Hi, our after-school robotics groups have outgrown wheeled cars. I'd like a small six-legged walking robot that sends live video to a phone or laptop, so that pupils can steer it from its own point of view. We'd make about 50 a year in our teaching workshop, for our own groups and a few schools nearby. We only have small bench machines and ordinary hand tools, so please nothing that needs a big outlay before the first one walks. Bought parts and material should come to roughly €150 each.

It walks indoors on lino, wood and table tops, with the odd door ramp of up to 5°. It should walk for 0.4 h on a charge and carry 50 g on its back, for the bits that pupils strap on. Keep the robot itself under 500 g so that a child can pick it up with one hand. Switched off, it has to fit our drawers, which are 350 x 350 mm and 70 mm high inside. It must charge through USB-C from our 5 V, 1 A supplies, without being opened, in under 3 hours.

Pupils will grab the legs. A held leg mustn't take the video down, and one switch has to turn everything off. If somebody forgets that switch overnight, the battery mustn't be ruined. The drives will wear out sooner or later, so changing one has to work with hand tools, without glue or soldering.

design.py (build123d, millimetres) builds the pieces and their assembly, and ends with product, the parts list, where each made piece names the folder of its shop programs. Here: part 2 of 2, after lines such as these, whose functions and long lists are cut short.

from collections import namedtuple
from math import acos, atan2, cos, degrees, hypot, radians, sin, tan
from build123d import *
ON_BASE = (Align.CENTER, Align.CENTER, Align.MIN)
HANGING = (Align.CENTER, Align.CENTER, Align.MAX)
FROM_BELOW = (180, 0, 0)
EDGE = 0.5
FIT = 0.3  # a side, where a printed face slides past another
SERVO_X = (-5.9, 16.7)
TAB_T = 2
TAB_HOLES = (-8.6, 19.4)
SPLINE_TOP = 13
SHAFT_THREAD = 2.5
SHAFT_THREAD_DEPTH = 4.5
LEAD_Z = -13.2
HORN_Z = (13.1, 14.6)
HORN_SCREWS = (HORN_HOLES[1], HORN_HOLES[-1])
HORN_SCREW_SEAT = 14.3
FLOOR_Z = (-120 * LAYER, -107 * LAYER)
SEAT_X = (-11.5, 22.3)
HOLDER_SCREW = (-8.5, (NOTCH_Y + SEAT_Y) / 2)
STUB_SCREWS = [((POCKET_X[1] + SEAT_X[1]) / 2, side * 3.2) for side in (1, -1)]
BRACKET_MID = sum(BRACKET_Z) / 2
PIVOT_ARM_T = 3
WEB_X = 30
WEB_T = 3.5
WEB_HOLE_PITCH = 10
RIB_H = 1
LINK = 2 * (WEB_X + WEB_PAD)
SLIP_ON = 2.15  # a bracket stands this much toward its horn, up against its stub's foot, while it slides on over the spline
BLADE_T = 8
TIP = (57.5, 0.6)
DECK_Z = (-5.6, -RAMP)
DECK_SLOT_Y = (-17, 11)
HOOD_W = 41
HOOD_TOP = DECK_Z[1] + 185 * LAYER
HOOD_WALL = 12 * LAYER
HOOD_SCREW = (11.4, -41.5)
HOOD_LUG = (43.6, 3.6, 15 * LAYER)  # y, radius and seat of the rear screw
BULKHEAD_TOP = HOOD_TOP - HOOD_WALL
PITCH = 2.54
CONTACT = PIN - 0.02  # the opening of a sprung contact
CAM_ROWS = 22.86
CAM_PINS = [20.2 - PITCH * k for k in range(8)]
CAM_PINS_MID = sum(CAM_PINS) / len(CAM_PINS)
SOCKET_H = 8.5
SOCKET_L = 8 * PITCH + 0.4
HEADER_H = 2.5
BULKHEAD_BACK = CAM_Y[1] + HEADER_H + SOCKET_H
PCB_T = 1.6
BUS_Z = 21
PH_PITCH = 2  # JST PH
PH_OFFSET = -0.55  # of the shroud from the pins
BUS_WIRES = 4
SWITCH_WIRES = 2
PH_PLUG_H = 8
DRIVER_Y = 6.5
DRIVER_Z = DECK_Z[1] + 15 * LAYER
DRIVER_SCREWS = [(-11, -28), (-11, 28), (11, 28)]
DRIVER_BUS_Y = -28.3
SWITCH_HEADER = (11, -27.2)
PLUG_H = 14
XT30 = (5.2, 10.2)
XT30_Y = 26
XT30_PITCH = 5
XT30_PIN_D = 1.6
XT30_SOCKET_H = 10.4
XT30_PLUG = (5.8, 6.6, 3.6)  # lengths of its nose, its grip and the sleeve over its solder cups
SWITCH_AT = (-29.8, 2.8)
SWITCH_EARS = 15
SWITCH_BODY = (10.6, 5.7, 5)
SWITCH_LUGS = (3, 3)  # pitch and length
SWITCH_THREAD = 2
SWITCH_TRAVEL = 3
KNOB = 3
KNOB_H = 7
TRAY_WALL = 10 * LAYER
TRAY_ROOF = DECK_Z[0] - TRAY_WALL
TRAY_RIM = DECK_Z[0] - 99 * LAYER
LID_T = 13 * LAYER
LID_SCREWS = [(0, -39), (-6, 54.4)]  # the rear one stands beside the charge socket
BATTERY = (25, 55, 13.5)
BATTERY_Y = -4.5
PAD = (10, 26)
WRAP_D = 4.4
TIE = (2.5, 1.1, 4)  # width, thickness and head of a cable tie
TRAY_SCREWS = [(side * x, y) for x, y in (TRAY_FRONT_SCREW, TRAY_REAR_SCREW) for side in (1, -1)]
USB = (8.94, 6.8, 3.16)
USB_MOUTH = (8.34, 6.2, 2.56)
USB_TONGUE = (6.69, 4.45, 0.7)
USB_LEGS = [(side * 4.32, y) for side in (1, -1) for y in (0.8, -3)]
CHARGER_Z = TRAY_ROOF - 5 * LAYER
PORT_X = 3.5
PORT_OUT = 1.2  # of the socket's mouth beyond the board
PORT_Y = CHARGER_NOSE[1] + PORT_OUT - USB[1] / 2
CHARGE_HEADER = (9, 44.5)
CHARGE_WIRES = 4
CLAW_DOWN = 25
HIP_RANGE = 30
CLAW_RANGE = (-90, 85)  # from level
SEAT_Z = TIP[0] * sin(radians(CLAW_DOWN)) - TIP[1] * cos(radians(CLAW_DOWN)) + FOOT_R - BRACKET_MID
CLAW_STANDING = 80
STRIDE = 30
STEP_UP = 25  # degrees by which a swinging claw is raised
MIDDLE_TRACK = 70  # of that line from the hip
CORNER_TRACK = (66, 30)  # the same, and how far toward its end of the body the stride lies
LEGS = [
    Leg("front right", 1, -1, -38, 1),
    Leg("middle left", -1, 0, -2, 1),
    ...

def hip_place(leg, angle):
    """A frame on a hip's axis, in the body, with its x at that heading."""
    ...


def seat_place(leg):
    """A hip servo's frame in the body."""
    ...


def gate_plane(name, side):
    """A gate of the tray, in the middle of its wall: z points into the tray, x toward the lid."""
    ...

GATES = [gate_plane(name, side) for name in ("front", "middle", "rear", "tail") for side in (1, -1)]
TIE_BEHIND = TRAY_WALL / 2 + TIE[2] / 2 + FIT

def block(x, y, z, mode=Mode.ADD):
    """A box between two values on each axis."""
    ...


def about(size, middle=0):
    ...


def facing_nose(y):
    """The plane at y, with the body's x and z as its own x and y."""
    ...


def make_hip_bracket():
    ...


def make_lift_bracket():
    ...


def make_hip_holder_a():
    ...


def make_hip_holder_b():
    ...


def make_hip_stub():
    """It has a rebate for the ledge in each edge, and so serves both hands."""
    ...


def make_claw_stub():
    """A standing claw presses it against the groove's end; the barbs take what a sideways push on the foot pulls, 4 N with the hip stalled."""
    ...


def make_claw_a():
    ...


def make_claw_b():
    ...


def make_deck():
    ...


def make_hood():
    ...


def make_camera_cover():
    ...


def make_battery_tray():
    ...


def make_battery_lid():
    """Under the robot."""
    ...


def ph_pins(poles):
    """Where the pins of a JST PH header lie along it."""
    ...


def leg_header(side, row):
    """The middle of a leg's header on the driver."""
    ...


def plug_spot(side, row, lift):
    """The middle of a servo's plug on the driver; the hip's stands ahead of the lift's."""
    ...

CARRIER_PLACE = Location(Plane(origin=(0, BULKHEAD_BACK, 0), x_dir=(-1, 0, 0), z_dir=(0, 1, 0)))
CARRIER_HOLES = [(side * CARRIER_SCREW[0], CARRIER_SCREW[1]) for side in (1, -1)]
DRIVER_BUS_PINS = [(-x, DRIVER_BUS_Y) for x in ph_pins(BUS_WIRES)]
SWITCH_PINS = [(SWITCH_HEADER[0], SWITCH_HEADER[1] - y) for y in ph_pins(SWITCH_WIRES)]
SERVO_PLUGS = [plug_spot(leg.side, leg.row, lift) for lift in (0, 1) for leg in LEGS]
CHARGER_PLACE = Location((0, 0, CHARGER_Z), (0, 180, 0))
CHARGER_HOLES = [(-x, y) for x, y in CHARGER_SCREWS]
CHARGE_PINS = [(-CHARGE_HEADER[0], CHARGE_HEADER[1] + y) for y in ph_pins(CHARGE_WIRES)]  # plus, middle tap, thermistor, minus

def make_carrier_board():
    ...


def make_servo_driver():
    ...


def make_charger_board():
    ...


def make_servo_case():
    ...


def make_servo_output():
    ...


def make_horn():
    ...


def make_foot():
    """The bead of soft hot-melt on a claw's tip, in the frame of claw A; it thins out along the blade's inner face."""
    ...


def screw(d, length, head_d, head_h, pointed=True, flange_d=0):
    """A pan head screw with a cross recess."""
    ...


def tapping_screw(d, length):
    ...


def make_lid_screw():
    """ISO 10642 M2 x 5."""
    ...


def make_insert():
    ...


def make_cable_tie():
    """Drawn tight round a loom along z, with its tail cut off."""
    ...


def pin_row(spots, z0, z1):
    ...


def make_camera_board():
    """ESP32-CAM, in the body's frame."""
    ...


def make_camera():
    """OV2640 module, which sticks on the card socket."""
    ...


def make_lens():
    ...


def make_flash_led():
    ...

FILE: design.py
def make_socket_strip():
    """1 x 8 socket, pitch 2.54, under the carrier's underside at z = 0."""
    spots = [(0, z - CAM_PINS_MID) for z in CAM_PINS]
    with BuildPart() as part:
        block(about(PITCH), about(SOCKET_L), (-SOCKET_H, 0))
        pin_row(spots, 0, 3)
        with Locations([(x, y, -SOCKET_H) for x, y in spots]):
            Box(CONTACT, CONTACT, 6.5, align=ON_BASE, mode=Mode.SUBTRACT)
    return part.part


def ph_header(poles):
    """Upright JST PH header, on z = 0."""
    length = (poles - 1) * PH_PITCH
    with BuildPart() as part:
        block(about(length + 3.9), about(4.5, PH_OFFSET), (0, 6))
        block(about(length + 2.9), about(3.5, PH_OFFSET), (1.5, 6), Mode.SUBTRACT)
        block(about(length - 1), (0, 3), (2.5, 6), Mode.SUBTRACT)
        with Locations([(x, 0, 0) for x in ph_pins(poles)]):
            Box(0.5, 0.5, 3.4, align=HANGING)
    return part.part


def ph_plug(poles):
    """JST PH plug, with its key."""
    length = (poles - 1) * PH_PITCH
    with BuildPart() as part:
        block(about(length + 2.92), about(3.52, PH_OFFSET), (1.5, PH_PLUG_H))
        block(about(length - 1.2), (0, 2.25 + PH_OFFSET), (2.6, PH_PLUG_H))
    return part.part


def make_servo_header():
    """2 x 3 pins, pitch 2.54, on z = 0."""
    with BuildPart() as part:
        block(about(3 * PITCH), about(2 * PITCH), (0, HEADER_H))
        pin_row([(x * PITCH, y * PITCH) for x in (-1, 0, 1) for y in (-0.5, 0.5)], -3, HEADER_H + 6)
    return part.part


def make_servo_plug():
    """JR socket housing of pitch 2.54, its mouth at z = 0."""
    with BuildPart() as part:
        block(about(3 * PITCH), about(PITCH - 0.1), (0, PLUG_H))
        chamfer(part.edges().filter_by(Axis.Z).group_by(Axis.Y)[0], 0.6)
        with GridLocations(PITCH, 0, 3, 1):
            Box(CONTACT, CONTACT, 6.5, align=ON_BASE, mode=Mode.SUBTRACT)
    return part.part


def make_switch():
    """Slide switch, with the face of its plate at z = 0."""
    length, width, depth = SWITCH_BODY
    with BuildPart() as part:
        block(about(SWITCH_EARS + 4.5), about(width), (-0.5, 0))
        block(about(length), about(width), (-depth, 0))
        with GridLocations(SWITCH_EARS, 0, 2, 1):
            Cylinder(1.8, SWITCH_THREAD, align=HANGING)
            Hole(1)
        block(about(KNOB + SWITCH_TRAVEL), about(KNOB + 0.1), (-1, 0), Mode.SUBTRACT)
        block(about(KNOB + SWITCH_TRAVEL + 2.2), about(KNOB + 1.1), (-2.6, -0.5), Mode.SUBTRACT)
        with Locations((0, 0, -depth)), GridLocations(SWITCH_LUGS[0], 0, 3, 1):
            Box(1.5, 0.5, SWITCH_LUGS[1], align=HANGING)
    return part.part


def make_switch_knob():
    with BuildPart() as part:
        block(about(KNOB), about(KNOB), (-0.55, KNOB_H))
        block(about(KNOB + 2), about(KNOB + 1), (-2.55, -0.55))
    return part.part


def make_battery():
    with BuildPart() as part:
        Box(*BATTERY, align=ON_BASE)
        fillet(part.edges().filter_by(Axis.Y), 1.5)
    return part.part


def make_battery_pad():
    with BuildPart() as part:
        Box(*PAD, DECK_Z[0] - TRAY_RIM - BATTERY[2], align=HANGING)
    return part.part


def xt30_outline(inset=0):
    """An XT30 from its end; the two cut corners are its key."""
    with BuildSketch(mode=Mode.PRIVATE) as outline:
        Rectangle(XT30[0] - 2 * inset, XT30[1] - 2 * inset)
        chamfer(outline.vertices().group_by(Axis.Y)[-1], 1.2 - inset / 2)
    return outline.sketch


def make_battery_socket():
    """XT30UPB-M, which hangs from a board's underside at z = 0."""
    with BuildPart() as part:
        extrude(xt30_outline(), amount=-XT30_SOCKET_H)
        extrude(Pos(0, 0, -XT30_SOCKET_H) * xt30_outline(0.6), amount=XT30_PLUG[0] + FIT, mode=Mode.SUBTRACT)
        with GridLocations(0, XT30_PITCH, 1, 2):
            Cylinder(XT30_PIN_D / 2, 2, align=ON_BASE)
    return part.part


def make_battery_plug():
    """XT30U-F, with the socket's mouth at z = 0; its leads leave the sleeve at a right angle."""
    nose, grip, sleeve = XT30_PLUG
    with BuildPart() as part:
        extrude(xt30_outline(0.59), amount=nose)
        extrude(xt30_outline(), amount=-grip)
        block(about(XT30[0] - 0.4), about(XT30[1] - 1), (-grip - sleeve, -grip))
    return part.part


def make_charge_socket():
    """USB-C receptacle on z = 0, with its mouth toward +y."""
    width, length, height = USB
    floor = length / 2 - USB_MOUTH[1]
    with BuildPart() as part:
        for size, mode in (USB, Mode.ADD), (USB_MOUTH, Mode.SUBTRACT):
            with BuildSketch(facing_nose(length / 2)), Locations((0, height / 2)):
                SlotOverall(size[0], size[2])
            extrude(amount=size[1], mode=mode)
        block(about(USB_TONGUE[0]), (floor, floor + USB_TONGUE[1]), about(USB_TONGUE[2], height / 2))
        for x, y in USB_LEGS:
            block(about(0.28, x), about(0.8, y), (-1, height / 2))
    return part.part


# ---------------------------------------------------------------- places

BODY = Pos(0, 0, SEAT_Z)
CLAW_WAY = Vector(cos(radians(CLAW_DOWN)), 0, -sin(radians(CLAW_DOWN)))


def link_place(leg):
    return BODY * hip_place(leg, leg.heading)


def lift_place(leg, x_dir):
    """A frame on a leg's lift axis: z is the servo's shaft."""
    return link_place(leg) * Location(Plane(origin=(LINK, leg.hand * BRACKET_MID, BRACKET_MID), x_dir=x_dir, z_dir=(0, -leg.hand, 0)))


def at(place, x=0, y=0, z=0):
    return (place * Pos(x, y, z)).position


def way(place, x=0, y=0, z=0):
    return at(place, x, y, z) - place.position


# The twelve joints, hips first: the frame of each servo, and of the bracket that it turns
SERVOS = [BODY * seat_place(leg) for leg in LEGS] + [lift_place(leg, CLAW_WAY) for leg in LEGS]
BRACKETS = [link_place(leg) for leg in LEGS] + [lift_place(leg, (-1, 0, 0)) for leg in LEGS]
FEET = [*SERVOS[6:9], *(place * Location((0, 0, -BLADE_T), (180, 0, 0)) for place in SERVOS[9:])]
DRIVER_PLACE = BODY * Pos(0, DRIVER_Y, DRIVER_Z)
ON_DRIVER = DRIVER_PLACE * Pos(0, 0, PCB_T)
CARRIER = BODY * CARRIER_PLACE
BUS_ENDS = [CARRIER * Pos(0, BUS_Z, PCB_T), ON_DRIVER * Location((0, DRIVER_BUS_Y), 180)]
CHARGER = BODY * CHARGER_PLACE
ON_CHARGER = CHARGER * Pos(0, 0, PCB_T)
CHARGE_END = ON_CHARGER * Location((-CHARGE_HEADER[0], CHARGE_HEADER[1]), 90)
SWITCH_END = ON_DRIVER * Location(SWITCH_HEADER, -90)
SWITCH_PLACE = BODY * Location(Plane(origin=(HOOD_W / 2 - HOOD_WALL, *SWITCH_AT), x_dir=(0, 1, 0), z_dir=(1, 0, 0)))
HOOD_SCREWS = [*((side * HOOD_SCREW[0], HOOD_SCREW[1], HOOD_TOP) for side in (1, -1)), (0, HOOD_LUG[0], DECK_Z[1] + HOOD_LUG[2])]
INSERTS = [*(Pos(x, y, z) for (x, y, _), z in zip(HOOD_SCREWS, (BULKHEAD_TOP, BULKHEAD_TOP, DECK_Z[1]))), *(Location((x, y, TRAY_RIM), FROM_BELOW) for x, y in LID_SCREWS)]


def web_screw_places(leg):
    """Two on a diagonal: the front one is the upper on the rear legs, and the lower on the others."""
    half = WEB_HOLE_PITCH / 2
    slant = leg.side * (-1 if leg.row > 0 else 1)
    return [link_place(leg) * Location((WEB_X - WEB_T, s * half, BRACKET_MID + s * slant * half), (0, -90, 0)) for s in (1, -1)]


# ---------------------------------------------------------------- cables

WIRE_D = 1.1
POWER_D = 1.8
BUS_D = 0.8
BROWN, RED, ORANGE, BLACK = "#5a2a1c plastic", "#d8351a plastic", "#f08a1c plastic", "black plastic"
SERVO_LANE, LANE_Z = 16.2, -12.2  # the servos' leads run between the battery's guides and the tray's wall
PLUG_TOP = DRIVER_Z + PCB_T + HEADER_H + PLUG_H
PH_TOP = DRIVER_Z + PCB_T + PH_PLUG_H
RISE_AHEAD = 7  # of its plug, a lead comes up through the deck
RISE_R = 6

# A lift lead's wrapped arch between the arms, on its link: along, toward the stub side, up
LOW_ARCH = [(45, 4.5, 1.2), (38.5, 1.1, -2.1)]
MIDDLE_ARCH = [(49, 7.6, 2.8), (43.5, 4.6, 4.2), (39.3, 2, 0.8), (36, 0.5, -3.3)]
HIGH_ARCH = [(50.4, 7.9, 3.4), (48.4, 7, 9.4), (43, 4.8, 11.4), (39.2, 2.4, 7), (38.6, 1.2, 1), (36, 0.4, -3.6)]
COILED_ARCH = [(50.8, 8.8, 2.2), (48.4, 6.8, 8.2), (45.2, 0.4, 8), (44.8, -2.4, 1.2), (42, -1.4, -5), (36.5, -0.2, -5.6)]
ARCHES = {"front left": LOW_ARCH, "middle left": LOW_ARCH, "middle right": MIDDLE_ARCH, "front right": COILED_ARCH}
# The looms from the webs to the tray's gates, in the body, with x counted outward.
# Each slides in its webs' hole and has the slack that hip and claw take up at the ends of their ranges. None hangs in the sweep of a lower arm, or as low as one.
LOOMS = {
    "front right": [(39.5, -71.6, -9.8), (23, -69.5, -19.4), (13.5, -64, -20.5), (9, -56, -19.8), (7.8, -50, -18.4)],
    "front left": [(38, -71.5, 2.4), (27, -73, 5.6), (20.5, -76, -3), (21, -75.5, -13.5), (18, -69.5, -20.3), (10.5, -64, -21.8), (6.5, -57, -20.6), (6, -50.5, -18.9)],
    "middle left": [(58.5, 2.5, -7.5), (55.5, 4, -14), (52.5, 10, -16), (52, 18.5, -14), (45.5, 22.5, -11), (38, 19.5, -11), (31, 15.2, -12)],
    "middle right": [(57.5, 2, -8), (52.5, 8, -12), (52.5, 17.5, -13), (45.5, 22.5, -11.5), (38, 19.5, -11), (31, 15.2, -12)],
    "rear": [(47.5, 57.5, -7), (48.5, 48, -10), (54, 38, -14), (48, 28.5, -16), (35, 24, -14.2)],
}
TAIL_LOOM = [(26, 65.5, -12.8), (19.5, 69, -12), (13.5, 65, -11.2)]


def spot(body, place, point, heading=None):
    """A point of a cable's way on that body, and its heading if that is set."""
    return body, at(place, *point), heading and way(place, *heading).normalized()


def headed(spots):
    """The way with a heading at each point: where none is set, that of the arc through it and its neighbours."""
    out = []
    for k, (body, point, heading) in enumerate(spots):
        if not heading:
            before = point - spots[k - 1][1] if k else spots[1][1] - point
            after = spots[k + 1][1] - point if k + 1 < len(spots) else before
            heading = (before / before.length**2 + after / after.length**2).normalized()
        out.append((body, point, heading))
    return out


def cable(d, finish, spots):
    return {"d": d, "finish": finish, "through": [[body, list(point), list(heading)] for body, point, heading in headed(spots)]}


def ribbon(spots, across, flank):
    """A servo's flat lead: three wires side by side, which twist evenly from the servo to lie as the plug's poles do, brown toward that flank."""
    spots, sides = headed(spots), [across]
    for (_, _, before), (_, _, heading) in zip(spots, spots[1:]):
        across = (across - (before + heading) * across.dot(heading) / (1 + before.dot(heading))).normalized()
        sides.append(across)
    twist = across.get_signed_angle(Vector(-flank, 0, 0), spots[-1][2])
    shares = [min(max(k - 1, 0) / (len(spots) - 7), 1) for k in range(len(spots))]
    sides = [side.rotate(Axis((0, 0, 0), heading), twist * share) for side, share, (_, _, heading) in zip(sides, shares, spots)]
    return [cable(WIRE_D, finish, [(body, point + side * (pole * WIRE_D), heading) for (body, point, heading), side in zip(spots, sides)])
            for pole, finish in ((-1, BROWN), (0, RED), (1, ORANGE))]


def inside(side, *points):
    """Points in the body, with x counted toward that side; a point may be followed by its heading."""
    return [spot("body", BODY, (side * p[0], p[1], p[2]), (side * p[3], *p[4:]) if p[3:] else None) for p in points]


def through_gate(name, side):
    """Straight through a gate of the tray and its tie."""
    return [spot("body", BODY * Location(gate_plane(name, side)), (0, 0, z), (0, 0, 1)) for z in (-TRAY_WALL / 2, TIE_BEHIND + TIE[0] / 2)]


def half_turn(start, end, heading):
    """Points with their headings round a half circle, which leaves start with that heading."""
    middle, radius = (Vector(start) + Vector(end)) / 2, (Vector(end) - Vector(start)).length / 2
    across, out = (Vector(end) - middle) / radius, Vector(heading)
    return [(*(middle + (out * sin(a) - across * cos(a)) * radius), *(out * cos(a) + across * sin(a))) for a in map(radians, range(0, 181, 45))]


def up_to_plug(leg, lift):
    """From beside the battery up through the deck and over to the lead's plug."""
    x, y = plug_spot(1, leg.row, lift)
    rise_y, coming = DRIVER_Y + y - RISE_AHEAD, 1 if leg.row < 0 else -1
    return inside(leg.side, (SERVO_LANE, rise_y - coming * RISE_R, LANE_Z, 0, coming, 0), (SERVO_LANE, rise_y, LANE_Z + RISE_R, 0, 0, 1),
                  *half_turn((SERVO_LANE, rise_y, PLUG_TOP), (x, DRIVER_Y + y, PLUG_TOP), (0, 0, 1)))


def leg_cables(k, leg):
    """Both servo leads of a leg, and the spiral wrap round them."""
    link, claw, hip, lift = f"{leg.name} link", f"{leg.name} claw", SERVOS[k], SERVOS[k + 6]
    on_link = [spot(link, BRACKETS[k], (x, leg.hand * y, z)) for x, y, z in ARCHES.get(leg.name, HIGH_ARCH)]
    on_link += [spot(link, BRACKETS[k], (WEB_X - WEB_T / 2, 0, BRACKET_MID))]
    loom = headed(on_link + inside(leg.side, *LOOMS.get(leg.name, LOOMS["rear"])) + through_gate(leg.name.split()[0], leg.side))
    wraps = [loom]
    from_claw = [spot(claw, lift, (SERVO_X[0], 0, LEAD_Z), (-1, 0, 0))]
    from_hip = [spot("body", hip, (SERVO_X[0], 0, LEAD_Z), (-1, 0, 0))]
    if leg.row < 0:
        onward = inside(leg.side, (11.8, -34, -13.7, 1, 0.25, 0.3), (SERVO_LANE, -28.6, LANE_Z, 0, 1, 0))
        hip_way = from_hip + [spot("body", hip, (SEAT_X[0] - 0.5, 0.5, LEAD_Z - 2.6))] + loom[-5:] + onward
    elif leg.row == 0:
        onward = inside(leg.side, (SERVO_LANE - 1, 9, LANE_Z, 0, -1, 0))
        hip_way = from_hip + inside(leg.side, (36.3, 12.4, LEAD_Z + 0.4)) + loom[-2:] + onward
    else:
        onward = inside(leg.side, (SERVO_LANE - 0.5, 17.3, LANE_Z, 0, -1, 0))
        wraps += [headed(from_hip + inside(leg.side, *TAIL_LOOM) + through_gate("tail", leg.side))[1:]]
        hip_way = from_hip + wraps[1] + inside(leg.side, (SERVO_LANE, 41, -10.6, 0, -1, 0)) + onward
    return [
        *ribbon(from_claw + loom + onward + up_to_plug(leg, 1), way(lift, y=leg.hand), leg.side),
        *ribbon(hip_way + up_to_plug(leg, 0), way(hip, y=leg.hand), leg.side),
        *(cable(WRAP_D, BLACK, wrap) for wrap in wraps),
    ]

def battery_cables():
    """The battery's own two leads, in a loop that lets its plug be drawn while it lies in place."""
    start, end = BATTERY_Y + BATTERY[1] / 2, DRIVER_Y + XT30_Y + XT30[1] / 2 - 0.5
    z = DRIVER_Z - XT30_SOCKET_H - XT30_PLUG[1] - XT30_PLUG[2] / 2
    return [cable(POWER_D, finish, inside(-1, (10 - gap, start, -15.5, 0, 1, 0), *half_turn((15 - gap, end, -16), (gap, end, z), (0, 1, 0))))
            for finish, gap in ((RED, POWER_D / 2), (BLACK, -POWER_D / 2))]


def charge_cables():
    """The battery's charge lead, outboard of the finger's room at its main plug: plus, middle tap, thermistor and minus."""
    start, mouth, bend = BATTERY_Y + BATTERY[1] / 2, CHARGER_Z - PCB_T - PH_PLUG_H, 3 * BUS_D
    wires = []
    for k, (finish, (_, y)) in enumerate(zip((RED, "white plastic", "yellow plastic", BLACK), CHARGE_PINS)):
        x, out = CHARGE_HEADER[0], k * BUS_D * 1.05
        wires.append(cable(BUS_D, finish, inside(
            1, (x + out, start, -16, 0, 1, 0), (x + 2 * bend + out, 34, -18, 0, 1, -0.3), (x + 2 * bend + out, y - bend - out, mouth - bend, 0, 1, 0),
            (x + bend, y, mouth - bend, -1, 0, 0), (x, y, mouth, 0, 0, 1))))
    return wires


def switch_cables():
    """From the switch's lugs to its plug, in a loop that lets the hood be lifted until the plug can be drawn."""
    lug_x, lug_z = HOOD_W / 2 - HOOD_WALL - SWITCH_BODY[2] - SWITCH_LUGS[1] + 1, SWITCH_AT[1] + 0.25
    wires = []
    for k, (x, y) in enumerate(SWITCH_PINS):
        lug_y, out = SWITCH_AT[0] - k * SWITCH_LUGS[0], k * BUS_D * 1.25
        wires.append(cable(BUS_D, BLACK, inside(
            1, (lug_x, lug_y, lug_z, 0, 0, 1), (lug_x, lug_y, 15, 0, 0, 1), (7, -25 - out, 20 + out, -1, 2, 0), (1 - out, -10, 19, 0, 1, -0.4), (1 - out, -4 + out, 11, 0, 0, -1),
            (1 - out, -9, 6.5 - out, 0, -1, 0), (1.5 - out, -14 - out, 11, 0, 0, 1), (6.5, -17.5 - out, 16 + out, 1, -0.7, 0), (x, DRIVER_Y + y, PH_TOP, 0, 0, -1))))
    return wires


def bus_cables():
    """Battery rail, ground, clock and data between the carrier and the driver, in a bow that lets either plug be drawn."""
    finishes = (RED, BLACK, "yellow plastic", "green plastic")
    start, end = BULKHEAD_BACK + PCB_T + PH_PLUG_H, DRIVER_Y + DRIVER_BUS_Y
    return [cable(BUS_D, finish, inside(1, (x, start, BUS_Z, 0, 1, 0), (x - 4, end + 1.5, BUS_Z + 1, -0.4, 1, -0.1), (x - 3, end + 5, 16.5, 0.6, -0.4, -1), (x, end, PH_TOP, 0, 0, -1)))
            for finish, (x, _) in zip(finishes, DRIVER_BUS_PINS)]


if __name__ == "__main__":
    servo_case, servo_output, horn, foot = make_servo_case(), make_servo_output(), make_horn(), make_foot()
    hip_bracket, lift_bracket = make_hip_bracket(), make_lift_bracket()
    holder_a, holder_b, claw_a, claw_b = make_hip_holder_a(), make_hip_holder_b(), make_claw_a(), make_claw_b()
    hip_stub, claw_stub = make_hip_stub(), make_claw_stub()
    holder_screw, hip_screw, middle_screw, short_screw = (tapping_screw(2, length) for length in (16, 12, 8, 6))
    horn_screw = screw(1.7, 3.5, 3.2, 1.4, pointed=False)
    claw_screw = screw(2, 8, 3.4, 1.8, flange_d=4.4)
    shaft_screw = screw(SHAFT_THREAD, 5, 4.2, 1.5, pointed=False)
    hood_screw, switch_screw, lid_screw = screw(2, 5, 4, 1.6, pointed=False), screw(2, 4, 4, 1.6, pointed=False), make_lid_screw()
    insert, cable_tie, socket_strip, servo_plug = make_insert(), make_cable_tie(), make_socket_strip(), make_servo_plug()
    servo_header, bus_header, bus_plug = make_servo_header(), ph_header(BUS_WIRES), ph_plug(BUS_WIRES)

    assembly = Compound(children=[
        BODY * make_deck(),  # Deck-1
        BODY * make_hood(),  # Hood-1
        BODY * make_camera_cover(),  # Camera cover-1
        BODY * make_battery_tray(),  # Battery tray-1
        BODY * make_battery_lid(),  # Battery lid-1
        *[place * holder_a for place in SERVOS[0:3]],  # Hip holder A
        *[place * holder_b for place in SERVOS[3:6]],  # Hip holder B
        *[place * claw_a for place in SERVOS[6:9]],  # Claw A
        *[place * claw_b for place in SERVOS[9:12]],  # Claw B
        *[place * hip_stub for place in SERVOS[:6]],  # Hip stub
        *[place * claw_stub for place in SERVOS[6:]],  # Claw stub
        *[place * hip_bracket for place in BRACKETS[:6]],  # Hip bracket
        *[place * lift_bracket for place in BRACKETS[6:]],  # Lift bracket
        *[place * foot for place in FEET],  # Foot
        *[place * servo_case for place in SERVOS],  # Servo case
        *[place * servo_output for place in BRACKETS],  # Servo output
        *[place * horn for place in BRACKETS],  # Horn
        *[place * Pos(0, 0, HORN_SCREW_SEAT) * shaft_screw for place in BRACKETS],  # Shaft screw
        *[place * Pos(x, 0, HORN_Z[1]) * horn_screw for place in BRACKETS for x in HORN_SCREWS],  # Horn screw
        *[place * Pos(x, 0, TAB_T) * hip_screw for place in SERVOS[:6] for x in TAB_HOLES],  # Hip screw
        *[place * Pos(x, 0, TAB_T) * claw_screw for place in SERVOS[6:] for x in TAB_HOLES],  # Claw screw
        *[place * middle_screw for leg in LEGS for place in web_screw_places(leg)],  # Web screw
        *[place * Location((HOLDER_SCREW[0], leg.hand * HOLDER_SCREW[1], FLOOR_Z[1]), FROM_BELOW) * holder_screw for place, leg in zip(SERVOS, LEGS)],  # Holder screw
        *[place * Location((x, y, FLOOR_Z[0]), FROM_BELOW) * middle_screw for place in SERVOS[:6] for x, y in STUB_SCREWS],  # Stub screw
        *[BODY * place * insert for place in INSERTS],  # Insert
        *[BODY * Pos(seat) * hood_screw for seat in HOOD_SCREWS],  # Hood screw
        *[BODY * Location((x, y, TRAY_ROOF), FROM_BELOW) * short_screw for x, y in TRAY_SCREWS],  # Tray screw
        *[BODY * Location((x, y, TRAY_RIM - LID_T), FROM_BELOW) * lid_screw for x, y in LID_SCREWS],  # Lid screw
        BODY * make_camera_board(),  # Camera board-1
        BODY * make_camera(),  # Camera-1
        BODY * make_lens(),  # Lens-1
        BODY * make_flash_led(),  # Flash LED-1
        CARRIER * make_carrier_board(),  # Carrier board-1
        *[CARRIER * Pos(side * CAM_ROWS / 2, CAM_PINS_MID) * socket_strip for side in (1, -1)],  # Socket strip
        *[CARRIER * Pos(x, y, PCB_T) * short_screw for x, y in CARRIER_HOLES],  # Board screw
        DRIVER_PLACE * make_servo_driver(),  # Servo driver-1
        *[ON_DRIVER * Pos(x, y) * short_screw for x, y in DRIVER_SCREWS],  # Board screw
        *[ON_DRIVER * Pos(leg_header(leg.side, leg.row)) * servo_header for leg in LEGS],  # Servo header
        *[ON_DRIVER * Pos(x, y, HEADER_H) * servo_plug for x, y in SERVO_PLUGS],  # Servo plug
        *[place * bus_header for place in BUS_ENDS],  # Bus header
        *[place * bus_plug for place in BUS_ENDS],  # Bus plug
        SWITCH_END * ph_header(SWITCH_WIRES),  # Switch header-1
        SWITCH_END * ph_plug(SWITCH_WIRES),  # Switch plug-1
        SWITCH_PLACE * make_switch(),  # Switch-1
        SWITCH_PLACE * Pos(-SWITCH_TRAVEL / 2, 0, 0) * make_switch_knob(),  # Switch knob-1
        *[SWITCH_PLACE * Pos(side * SWITCH_EARS / 2, 0, HOOD_WALL) * switch_screw for side in (1, -1)],  # Switch screw
        BODY * Pos(0, BATTERY_Y, TRAY_RIM) * make_battery(),  # Battery-1
        BODY * Pos(0, sum(DECK_SLOT_Y) / 2, DECK_Z[0]) * make_battery_pad(),  # Battery pad-1
        DRIVER_PLACE * Pos(0, XT30_Y, -XT30_SOCKET_H) * make_battery_plug(),  # Battery plug-1
        DRIVER_PLACE * Pos(0, XT30_Y) * make_battery_socket(),  # Battery socket-1
        CHARGER * make_charger_board(),  # Charger board-1
        *[ON_CHARGER * Pos(x, y) * middle_screw for x, y in CHARGER_HOLES],  # Charger screw
        ON_CHARGER * Pos(-PORT_X, PORT_Y) * make_charge_socket(),  # Charge socket-1
        CHARGE_END * ph_header(CHARGE_WIRES),  # Charge header-1
        CHARGE_END * ph_plug(CHARGE_WIRES),  # Charge plug-1
        *[BODY * Location(gate.offset(TIE_BEHIND)) * cable_tie for gate in GATES],  # Cable tie
    ])

    def copies(name, *numbers):
        return [f"{name}-{n}" for n in numbers]

    def pair(name, k):
        """The two copies that belong to joint k."""
        return copies(name, 2 * k + 1, 2 * k + 2)

    def handed(name, k):
        return f"{name} {'AB'[k // 3]}-{k % 3 + 1}"

    def printed(folder):
        return {"folder": folder, "material": "PLA", "finish": "black plastic"}

    def steps(put, direction, travel=20):
        return {"put": put, "from": list(direction), "travel": travel}

    def turning(k):
        """What turns with the output of servo k."""
        return [*(f"{name}-{k + 1}" for name in ("Servo output", "Horn", "Shaft screw")), *pair("Horn screw", k)]

    def link_copies(k):
        return [f"Hip bracket-{k + 1}", f"Lift bracket-{k + 1}", *pair("Web screw", k)]

    def claw_copies(k):
        return [handed("Claw", k), f"Claw stub-{k + 1}", f"Foot-{k + 1}", f"Servo case-{k + 7}", *pair("Claw screw", k)]

    def horn_steps(k):
        """What closes joint k once the spline stands in its bracket. The servo is at mid travel, and the joint at the middle of its range, as the horn goes on."""
        out = way(BRACKETS[k], z=1)
        return [steps([f"Horn-{k + 1}"], out, 10), steps([f"Shaft screw-{k + 1}", *pair("Horn screw", k)], out, 10)]

    def servo_steps(k, screws):
        """Servo k slides into its cradle from the open flank, and both tab screws are driven while no bracket stands over them."""
        place, hand = SERVOS[k], LEGS[k % 6].hand
        return [steps([f"Servo case-{k + 1}", f"Servo output-{k + 1}"], way(place, y=-hand), 16), steps(screws, way(place, z=1), 15)]

    def hip_steps(k):
        """The holder is pegged and screwed under the deck by itself, and stays there when its servo is changed."""
        return [steps([handed("Hip holder", k)], DOWN, 5), steps([f"Holder screw-{k + 1}"], DOWN), *servo_steps(k, pair("Hip screw", k))]

    def leg_steps(k):
        """At each joint the stub is stood in the bracket's pivot hole, and the two slide on together until the stub's foot is home.
        The bracket then sinks over the spline and takes its horn. No bracket is sprung or tilted, nothing is glued, and a worn servo comes out the same way."""
        hip, lift, hand = SERVOS[k], SERVOS[k + 6], LEGS[k].hand
        shaft, outward = way(lift, z=1), way(BRACKETS[k], x=1)
        leg = [*link_copies(k), *claw_copies(k), *turning(k + 6)]
        off_arm = PIVOT_ARM_T + RIB_H + EDGE
        return [
            {"group": f"claw {k + 1}", "steps": [
                {"put": [handed("Claw", k)]},
                {"put": [f"Foot-{k + 1}"], "in_place": "poured"},
                *servo_steps(k + 6, pair("Claw screw", k))]},
            {"group": f"leg {k + 1}", "steps": [
                {"put": [f"Lift bracket-{k + 1}"]},
                steps([f"Hip bracket-{k + 1}"], -outward, 10),
                steps(pair("Web screw", k), -outward, 10),
                {"put": [f"Claw stub-{k + 1}"], "path": [list(off_arm * shaft), list(20 * outward)]},
                {**steps([f"@claw {k + 1}"], way(lift, x=1), 35), "aside": dict.fromkeys(link_copies(k), list(SLIP_ON * shaft))},
                *horn_steps(k + 6),
                {"put": [f"Hip stub-{k + 1}"], "path": [[0, 0, off_arm], list(-25 * outward)]}]},
            {**steps([f"@leg {k + 1}"], way(hip, y=-hand), 25), "aside": dict.fromkeys(leg, [0, 0, SLIP_ON])},
            steps(pair("Stub screw", k), DOWN, 15),
            *horn_steps(k),
        ]

    def tripod(which):
        return [leg for leg in LEGS if leg.side * (1 if leg.row else -1) == which]

    def stand(legs, raised=0):
        return {f"{leg.name} {joint}": value for leg in legs for joint, value in (("hip", 0), ("lift", CLAW_DOWN - CLAW_STANDING + raised))}

    def tread(legs, ahead, raised=0):
        """Those legs with their feet that share of half a stride ahead on their lines."""
        move = {}
        for leg in legs:
            out, along = CORNER_TRACK if leg.row else (MIDDLE_TRACK, 0)
            back = leg.row * along - ahead * STRIDE / 2
            down = degrees(acos((hypot(out, back) - LINK) / TIP[0]))
            move |= {f"{leg.name} hip": round(leg.heading - degrees(atan2(back, out)), 1), f"{leg.name} lift": round(CLAW_DOWN - down + raised, 1)}
        return move

    FIRST, SECOND = tripod(1), tripod(-1)
    STRIDE_MOVES = [move for pushing, swinging in ((FIRST, SECOND), (SECOND, FIRST))
                    for move in (tread(pushing, 0) | tread(swinging, 0, STEP_UP), tread(pushing, -1) | tread(swinging, 1))]
    WALK = [tread(FIRST, 0, STEP_UP), tread(FIRST, 1), *2 * STRIDE_MOVES, stand(SECOND, STEP_UP), stand(SECOND), stand(FIRST, STEP_UP), stand(FIRST)]
    AT_REST = dict.fromkeys(stand(LEGS), 0)
    UP, DOWN, NOSE, TAIL, LEFT, RIGHT = (0, 0, 1), (0, 0, -1), (0, -1, 0), (0, 1, 0), (-1, 0, 0), (1, 0, 0)
    SERVO = "micro servo MG90S in the low case, 22.6 x 12.2 x 29.8 with 16.8 under the tabs, metal gears, 4.8 to 6 V, 0.18 N m, 0.8 A stalled"
    CAMERA = "ESP32-CAM module with OV2640 camera, 5 V 1.5 W"
    SWITCH = "miniature slide switch SS-12F15, SPDT 0.5 A 50 V DC, ears tapped M2 at 15"
    ON_TOP = ["Bus header-2", "Switch header-1", *copies("Servo header", *range(1, 7))]

    product = {
        "name": "SIXpack hexapod camera robot",
        "yearly": 50,
        "pieces": {
            "Deck": printed("deck"),
            "Hood": printed("hood"),
            "Camera cover": printed("camera_cover"),
            "Battery tray": printed("battery_tray"),
            "Battery lid": printed("battery_lid"),
            "Hip holder A": printed("hip_holder_a"),
            "Hip holder B": printed("hip_holder_b"),
            "Claw A": printed("claw_a"),
            "Claw B": printed("claw_b"),
            "Hip stub": printed("hip_stub"),
            "Claw stub": printed("claw_stub"),
            "Hip bracket": printed("hip_bracket"),
            "Lift bracket": printed("lift_bracket"),
            "Carrier board": {"folder": "carrier_board", "material": "FR4", "finish": "green plastic"},
            "Servo driver": {"folder": "servo_driver", "material": "FR4", "finish": "green plastic"},
            "Charger board": {"folder": "charger_board", "material": "FR4", "finish": "green plastic"},
            "Foot": {"bought": "clear soft hot-melt adhesive, laid on as a bead", "material": "TPE", "finish": "clear", "grams": 0.15},
            "Servo case": {"bought": SERVO, "material": "PC", "finish": "#4f4533 plastic", "grams": 11.4},
            "Servo output": {"bought": SERVO, "material": "brass C360", "finish": "brass", "grams": 1.6,
                             "threads": [{"male": False, "d": SHAFT_THREAD, "pitch": 0.45, "from": [0, 0, SPLINE_TOP], "to": [0, 0, SPLINE_TOP - SHAFT_THREAD_DEPTH]}]},
            "Horn": {"bought": "single-arm servo horn, 20 teeth", "material": "PA6", "finish": "black plastic", "grams": 0.3},
            "Shaft screw": {"bought": "servo horn screw M2.5 x 5, cross recess, with locking patch", "material": "steel", "finish": "zinc steel", "grams": 0.3,
                            "threads": [{"male": True, "d": SHAFT_THREAD, "pitch": 0.45, "from": [0, 0, 0], "to": [0, 0, -5]}]},
            "Claw screw": {"bought": "servo mounting screw 2 x 8, flanged, self-tapping", "material": "steel", "finish": "nickel steel", "grams": 0.3,
                           "threads": [{"male": True, "d": 2, "pitch": -0.9, "from": [0, 0, 0], "to": [0, 0, -8]}]},
            # a horn screw cuts its thread through 1.5 of horn and 2 of arm, and ends just inside the arm
            "Horn screw": {"bought": "thread-forming screw 1.7 x 3.5, pan head, blunt", "material": "steel", "finish": "nickel steel", "grams": 0.1,
                           "threads": [{"male": True, "d": 1.7, "pitch": -0.6, "from": [0, 0, 0], "to": [0, 0, -3.5]}]},
            "Hip screw": {"bought": "TAPPING 2x12", "finish": "nickel steel"},
            "Web screw": {"bought": "TAPPING 2x8", "finish": "nickel steel"},
            "Holder screw": {"bought": "TAPPING 2x16", "finish": "nickel steel"},
            "Stub screw": {"bought": "TAPPING 2x8", "finish": "nickel steel"},
            "Charger screw": {"bought": "TAPPING 2x8", "finish": "nickel steel"},
            "Tray screw": {"bought": "TAPPING 2x6", "finish": "nickel steel"},
            "Board screw": {"bought": "TAPPING 2x6", "finish": "nickel steel"},
            "Insert": {"bought": "INSERT M2x3"},
            # the M2 machine screws have a locking patch
            "Hood screw": {"bought": "ISO7045 M2x5", "finish": "nickel steel"},
            "Lid screw": {"bought": "ISO10642 M2x5", "finish": "nickel steel"},
            "Switch screw": {"bought": "ISO7045 M2x4", "finish": "nickel steel"},
            "Camera board": {"bought": CAMERA, "material": "FR4", "finish": "black plastic", "grams": 8.5},
            "Camera": {"bought": CAMERA, "material": "ABS", "finish": "black plastic", "grams": 0.8},
            "Lens": {"bought": CAMERA, "material": "glass", "finish": "#b0306a plastic", "grams": 0.01},
            "Flash LED": {"bought": CAMERA, "material": "PC", "finish": "#efe3b0 plastic", "grams": 0.03},
            "Socket strip": {"bought": "socket strip 1 x 8, pitch 2.54", "material": "PBT-GF30", "finish": "black plastic", "grams": 0.7},
            "Bus header": {"bought": "JST B4B-PH-K header, 2 A", "material": "PA6", "finish": "white plastic", "grams": 0.3},
            "Bus plug": {"bought": "JST PHR-4 plug, 2 A", "material": "PA6", "finish": "white plastic", "grams": 0.3},
            "Switch header": {"bought": "JST B2B-PH-K header, 2 A", "material": "PA6", "finish": "white plastic", "grams": 0.1},
            "Switch plug": {"bought": "JST PHR-2 plug, 2 A", "material": "PA6", "finish": "white plastic", "grams": 0.1},
            "Servo header": {"bought": "pin header 2 x 3, pitch 2.54, 3 A", "material": "PBT-GF30", "finish": "black plastic", "grams": 0.4},
            "Servo plug": {"bought": "servo plug JR, 3 poles, 3 A", "material": "PA6", "finish": "black plastic", "grams": 0.4},
            "Switch": {"bought": SWITCH, "material": "steel", "finish": "nickel steel", "grams": 1.3,
                       "threads": [{"male": False, "d": 2, "pitch": 0.4, "from": [s * SWITCH_EARS / 2, 0, 0], "to": [s * SWITCH_EARS / 2, 0, -SWITCH_THREAD]} for s in (1, -1)]},
            "Switch knob": {"bought": SWITCH, "material": "PA6", "finish": "black plastic", "grams": 0.2},
            "Battery": {"bought": "LiPo battery 2S 7.4 V 800 mAh 25 C, 55 x 25 x 13.5, with 12 A protection, and a four-wire charge lead with the middle tap and a 10k thermistor",
                        "material": "lithium polymer", "finish": "#3a5fa8 plastic", "grams": 45},
            "Battery pad": {"bought": "self-adhesive foam strip 10 x 26, 3.5 thick before fitting", "material": "foam", "finish": "dark grey foam", "grams": 0.1},
            "Battery plug": {"bought": "XT30U-F plug, 15 A, with its leads at a right angle", "material": "PA6", "finish": "yellow plastic", "grams": 1},
            "Battery socket": {"bought": "XT30UPB-M board socket, 15 A", "material": "PA6", "finish": "yellow plastic", "grams": 1},
            "Charge socket": {"bought": "USB-C receptacle GCT USB4125, 6 pins, power only, 5 V 3 A", "material": "stainless steel 304", "finish": "nickel steel", "grams": 0.6},
            "Charge header": {"bought": "JST B4B-PH-K header, 2 A", "material": "PA6", "finish": "white plastic", "grams": 0.3},
            "Charge plug": {"bought": "JST PHR-4 plug, 2 A", "material": "PA6", "finish": "white plastic", "grams": 0.3},
            "Cable tie": {"bought": "cable tie 2.5 x 100, cut short", "material": "PA6", "finish": "black plastic", "grams": 0.1},
        },
        "bodies": {
            "body": ["Deck-1"],
            **{f"{leg.name} link": [*link_copies(k), *turning(k), *turning(k + 6)] for k, leg in enumerate(LEGS)},
            **{f"{leg.name} claw": claw_copies(k) for k, leg in enumerate(LEGS)},
            "switch knob": ["Switch knob-1"],
        },
        "joins": [
            *[[f"Foot-{k + 1}", handed("Claw", k), "glue"] for k in range(6)],
            *[[f"Claw stub-{k + 1}", handed("Claw", k), "snap"] for k in range(6)],
            *[[name, "Charger board-1", "solder"] for name in ("Charge socket-1", "Charge header-1")],
            *[[name, "Servo driver-1", "solder"] for name in (*ON_TOP, "Battery socket-1")],
            *[[name, "Carrier board-1", "solder"] for name in ("Socket strip-1", "Socket strip-2", "Bus header-1")],
            # the inserts are melted in with a hot tip
            *[[name, "Deck-1", "press"] for name in copies("Insert", 1, 2, 3)],
            *[[name, "Battery tray-1", "press"] for name in copies("Insert", 4, 5)],
            # plugs hold by their sprung contacts and come off by hand
            *[["Camera board-1", name, "press"] for name in copies("Socket strip", 1, 2)],
            *[[f"Servo plug-{k + 1}", f"Servo header-{k % 6 + 1}", "press"] for k in range(12)],
            *[[f"Bus plug-{n}", f"Bus header-{n}", "press"] for n in (1, 2)],
            ["Switch plug-1", "Switch header-1", "press"],
            ["Battery plug-1", "Battery socket-1", "press"],
            ["Charge plug-1", "Charge header-1", "press"],
            ["Battery pad-1", "Deck-1", "glue"],
        ],
        "joints": [
            # a hip counts positive toward the nose, a lift positive upward
            *[{"name": f"{leg.name} hip", "type": "hinge", "on": "body", "moves": f"{leg.name} link", "at": list(at(BRACKETS[k])),
               "axis": [0, 0, -leg.side], "range": [-HIP_RANGE, HIP_RANGE]} for k, leg in enumerate(LEGS)],
            *[{"name": f"{leg.name} lift", "type": "hinge", "on": f"{leg.name} link", "moves": f"{leg.name} claw", "at": list(at(BRACKETS[k], LINK, 0, BRACKET_MID)),
               "axis": list(way(BRACKETS[k], y=-1)), "range": [CLAW_DOWN + end for end in CLAW_RANGE]} for k, leg in enumerate(LEGS)],
            {"name": "power switch", "type": "slide", "on": "body", "moves": "switch knob", "at": list(at(SWITCH_PLACE)), "axis": list(TAIL),
             "range": [0, SWITCH_TRAVEL], "holds_by": ["Switch knob-1", "Switch-1"]},
        ],
        "stops": [{"joint": "power switch", "at": end, "between": ["Switch knob-1", "Switch-1"]} for end in (0, SWITCH_TRAVEL)],
        # Peak is the servo's stall torque, rated half of it, and the speed is without load.
        # It gets up from the crouch on all six feet, which do scrub: at a friction of 0.8 the worst lever is 75 mm, and 0.76 N asks 0.057. A hip needs 0.03 up a slope of 10 degrees.
        # A tripod in the crouch would ask 0.12, between rated and peak, so it doesn't walk there.
        "drives": [{"joint": f"{leg.name} {joint}", "by": [f"Servo case-{first + k}", f"Servo output-{first + k}"], "rated": 0.09, "peak": 0.18, "speed": 600, "brake": False}
                   for joint, first in (("hip", 1), ("lift", 7)) for k, leg in enumerate(LEGS)],
        "tools": [{"on": "Hood-1", "at": list(at(BODY, 0, 0, HOOD_TOP)), "payload_kg": 0.05}],
        "carries": [{"on": ["Hood-1"], "newtons": 0.5}],
        "balances": True,
        # Battery rail, 7.4 V, 1.7 A walking, 7.8 A with all twelve servos stalled (9 A when nearly empty): battery, 0.5 mm2 silicone leads, XT30, and on the driver a 10 A fuse and the main transistor.
        # Stop: the slide switch works that transistor's gate through its own two-wire lead and plug. Switched off or unplugged, it cuts every drive and the camera.
        # Gauge: an ADC on the driver reads the battery rail for the camera board, which warns at 7.0 V, and at 6.8 V sits the robot down and stops the pulses. 0.4 h at 1.7 A is 85% of the pack.
        # Cut-off: whatever the program does, a comparator in the gate's circuit opens the main transistor under 6.35 V, and closes it again only over 7.2 V; 12 uA flow meanwhile.
        # Charging, with the lid shut: 5 V, 0.74 A from the USB-C socket in the tail; the charger makes up to 8.4 V, 0.45 A of it, balances the cells and fills the pack in a good 2 h, through a 2 A fuse and the charge lead.
        # Servo rails, one for each side, 5 V, 1 A walking, 6 x 0.8 = 4.8 A stalled: a 5 A converter and 330 uF each, then for each leg a resettable fuse that holds 1.5 A and trips at the plugs' 3 A.
        # The converters lose 0.4 W in walking, into the driver's copper under the hood's vents; deck and tray lie between them and the battery.
        # Camera rail, 5 V, 0.3 A: from the battery rail through a resettable 0.75 A fuse and the bus cable to the carrier's own 2 A converter, so that no servo pulls it down.
        # Logic rail, 3.3 V, 10 mA: a regulator on the driver, behind the camera's fuse, for the PCA9685 and the ADC. I2C is on IO1 (data) and IO3 (clock), which leaves all of the memory card's lines free.
        # The PCA9685 wakes with its outputs off. The camera board is programmed out of its sockets. Camera: its own flex on the camera board.
        # Servos, each with its own amplifier and potentiometer, no brake: one three-wire lead each, to channels 7 down to 2 (right) and 9 to 14 (left),
        # hip before lift, front to rear. Brown goes outboard; a plug turned round does no harm.
        # Each servo's lead, 250 long as sold, is cut to its drawn way and has its plug crimped on anew: none is left over to stow.
        # The black runs are spiral wrap, which carries no current and bends more tightly than a cable
        "cables": [*(wire for k, leg in enumerate(LEGS) for wire in leg_cables(k, leg)), *battery_cables(), *charge_cables(), *switch_cables(), *bus_cables()],
        "order": [
            {"put": ["Deck-1"]},
            steps(copies("Insert", 1, 2, 3), UP, 8),
            *[step for k in range(6) for step in hip_steps(k)],
            *[step for k in range(6) for step in leg_steps(k)],
            {"group": "carrier", "steps": [
                {"put": ["Carrier board-1"]},
                steps(copies("Socket strip", 1, 2), NOSE, 5),
                steps(["Bus header-1"], TAIL, 5)]},
            {"put": ["@carrier"], "path": [[0, SOCKET_H + 0.5, 0], [0, 0, 30]]},
            steps(copies("Board screw", 1, 2), TAIL, 8),
            steps(["Bus plug-1"], TAIL, 8),
            {"group": "driver", "steps": [{"put": ["Servo driver-1"]}, steps(ON_TOP, UP, 5), steps(["Battery socket-1"], DOWN, 5)]},
            steps(["@driver"], UP, 40),
            steps(copies("Board screw", 3, 4, 5), UP),
            steps(["Bus plug-2"], UP, 8),
            {"group": "tray", "steps": [{"put": ["Battery tray-1"]}, steps(copies("Insert", 4, 5), DOWN, 8)]},
            steps(["@tray"], DOWN, 25),
            steps(copies("Tray screw", 1, 2, 3, 4), DOWN),
            {"group": "charger", "steps": [{"put": ["Charger board-1"]}, steps(["Charge socket-1", "Charge header-1"], DOWN, 5)]},
            {"put": ["@charger"], "path": [[0, -PORT_OUT, 0], [0, 0, -20]]},
            steps(copies("Charger screw", 1, 2), DOWN),
            # each servo's plug comes on its lead: through the webs, into a gate and up through the deck
            steps(copies("Servo plug", *range(1, 7)), UP),
            steps(copies("Servo plug", *range(7, 13)), UP),
            {"put": copies("Cable tie", *range(1, 9)), "in_place": "tied"},
            steps(["Camera board-1", "Camera-1", "Lens-1", "Flash LED-1"], NOSE),
            steps(["Camera cover-1"], NOSE, 25),
            {"group": "hood", "steps": [
                {"put": ["Hood-1"]},
                steps(["Switch-1", "Switch knob-1"], LEFT, 12),
                steps(copies("Switch screw", 1, 2), RIGHT, 8)]},
            # the switch comes with its lead and plug on, which goes in while the hood is held above the deck
            steps(["Switch plug-1"], UP, 8),
            steps(["@hood"], UP, 35),
            steps(copies("Hood screw", 1, 2, 3), UP, 10),
            steps(["Battery pad-1"], DOWN),
            steps(["Battery-1"], DOWN),
            steps(["Battery plug-1", "Charge plug-1"], DOWN),
            steps(["Battery lid-1"], DOWN),
            steps(copies("Lid screw", 1, 2), DOWN, 10),
        ],
        "show": [
            {"move": stand(LEGS), "seconds": 0.8},
            *[{"move": move, "seconds": 0.25} for move in WALK],
            {"move": {"front right lift": 105}, "seconds": 0.7},
            {"move": {"front right hip": 20, "front right lift": 75}, "seconds": 0.4},
            {"move": {"front right hip": -15, "front right lift": 105}, "seconds": 0.4},
            {"move": stand(LEGS), "seconds": 0.6},
            {"move": AT_REST, "seconds": 0.7},
        ],
        "spec": {"grams": 400, "volts": 7.4, "watts": 12, "run_hours": 0.4,
                 # in a tripod the lone middle foot carries half of the weight and the payload; the crouch gives it the longest lever
                 "loads": [{"on": "Claw A-2", "newtons": 2.3, "way": list(UP), "at": list(at(SERVOS[7], *TIP, -BLADE_T / 2))}]},
    }
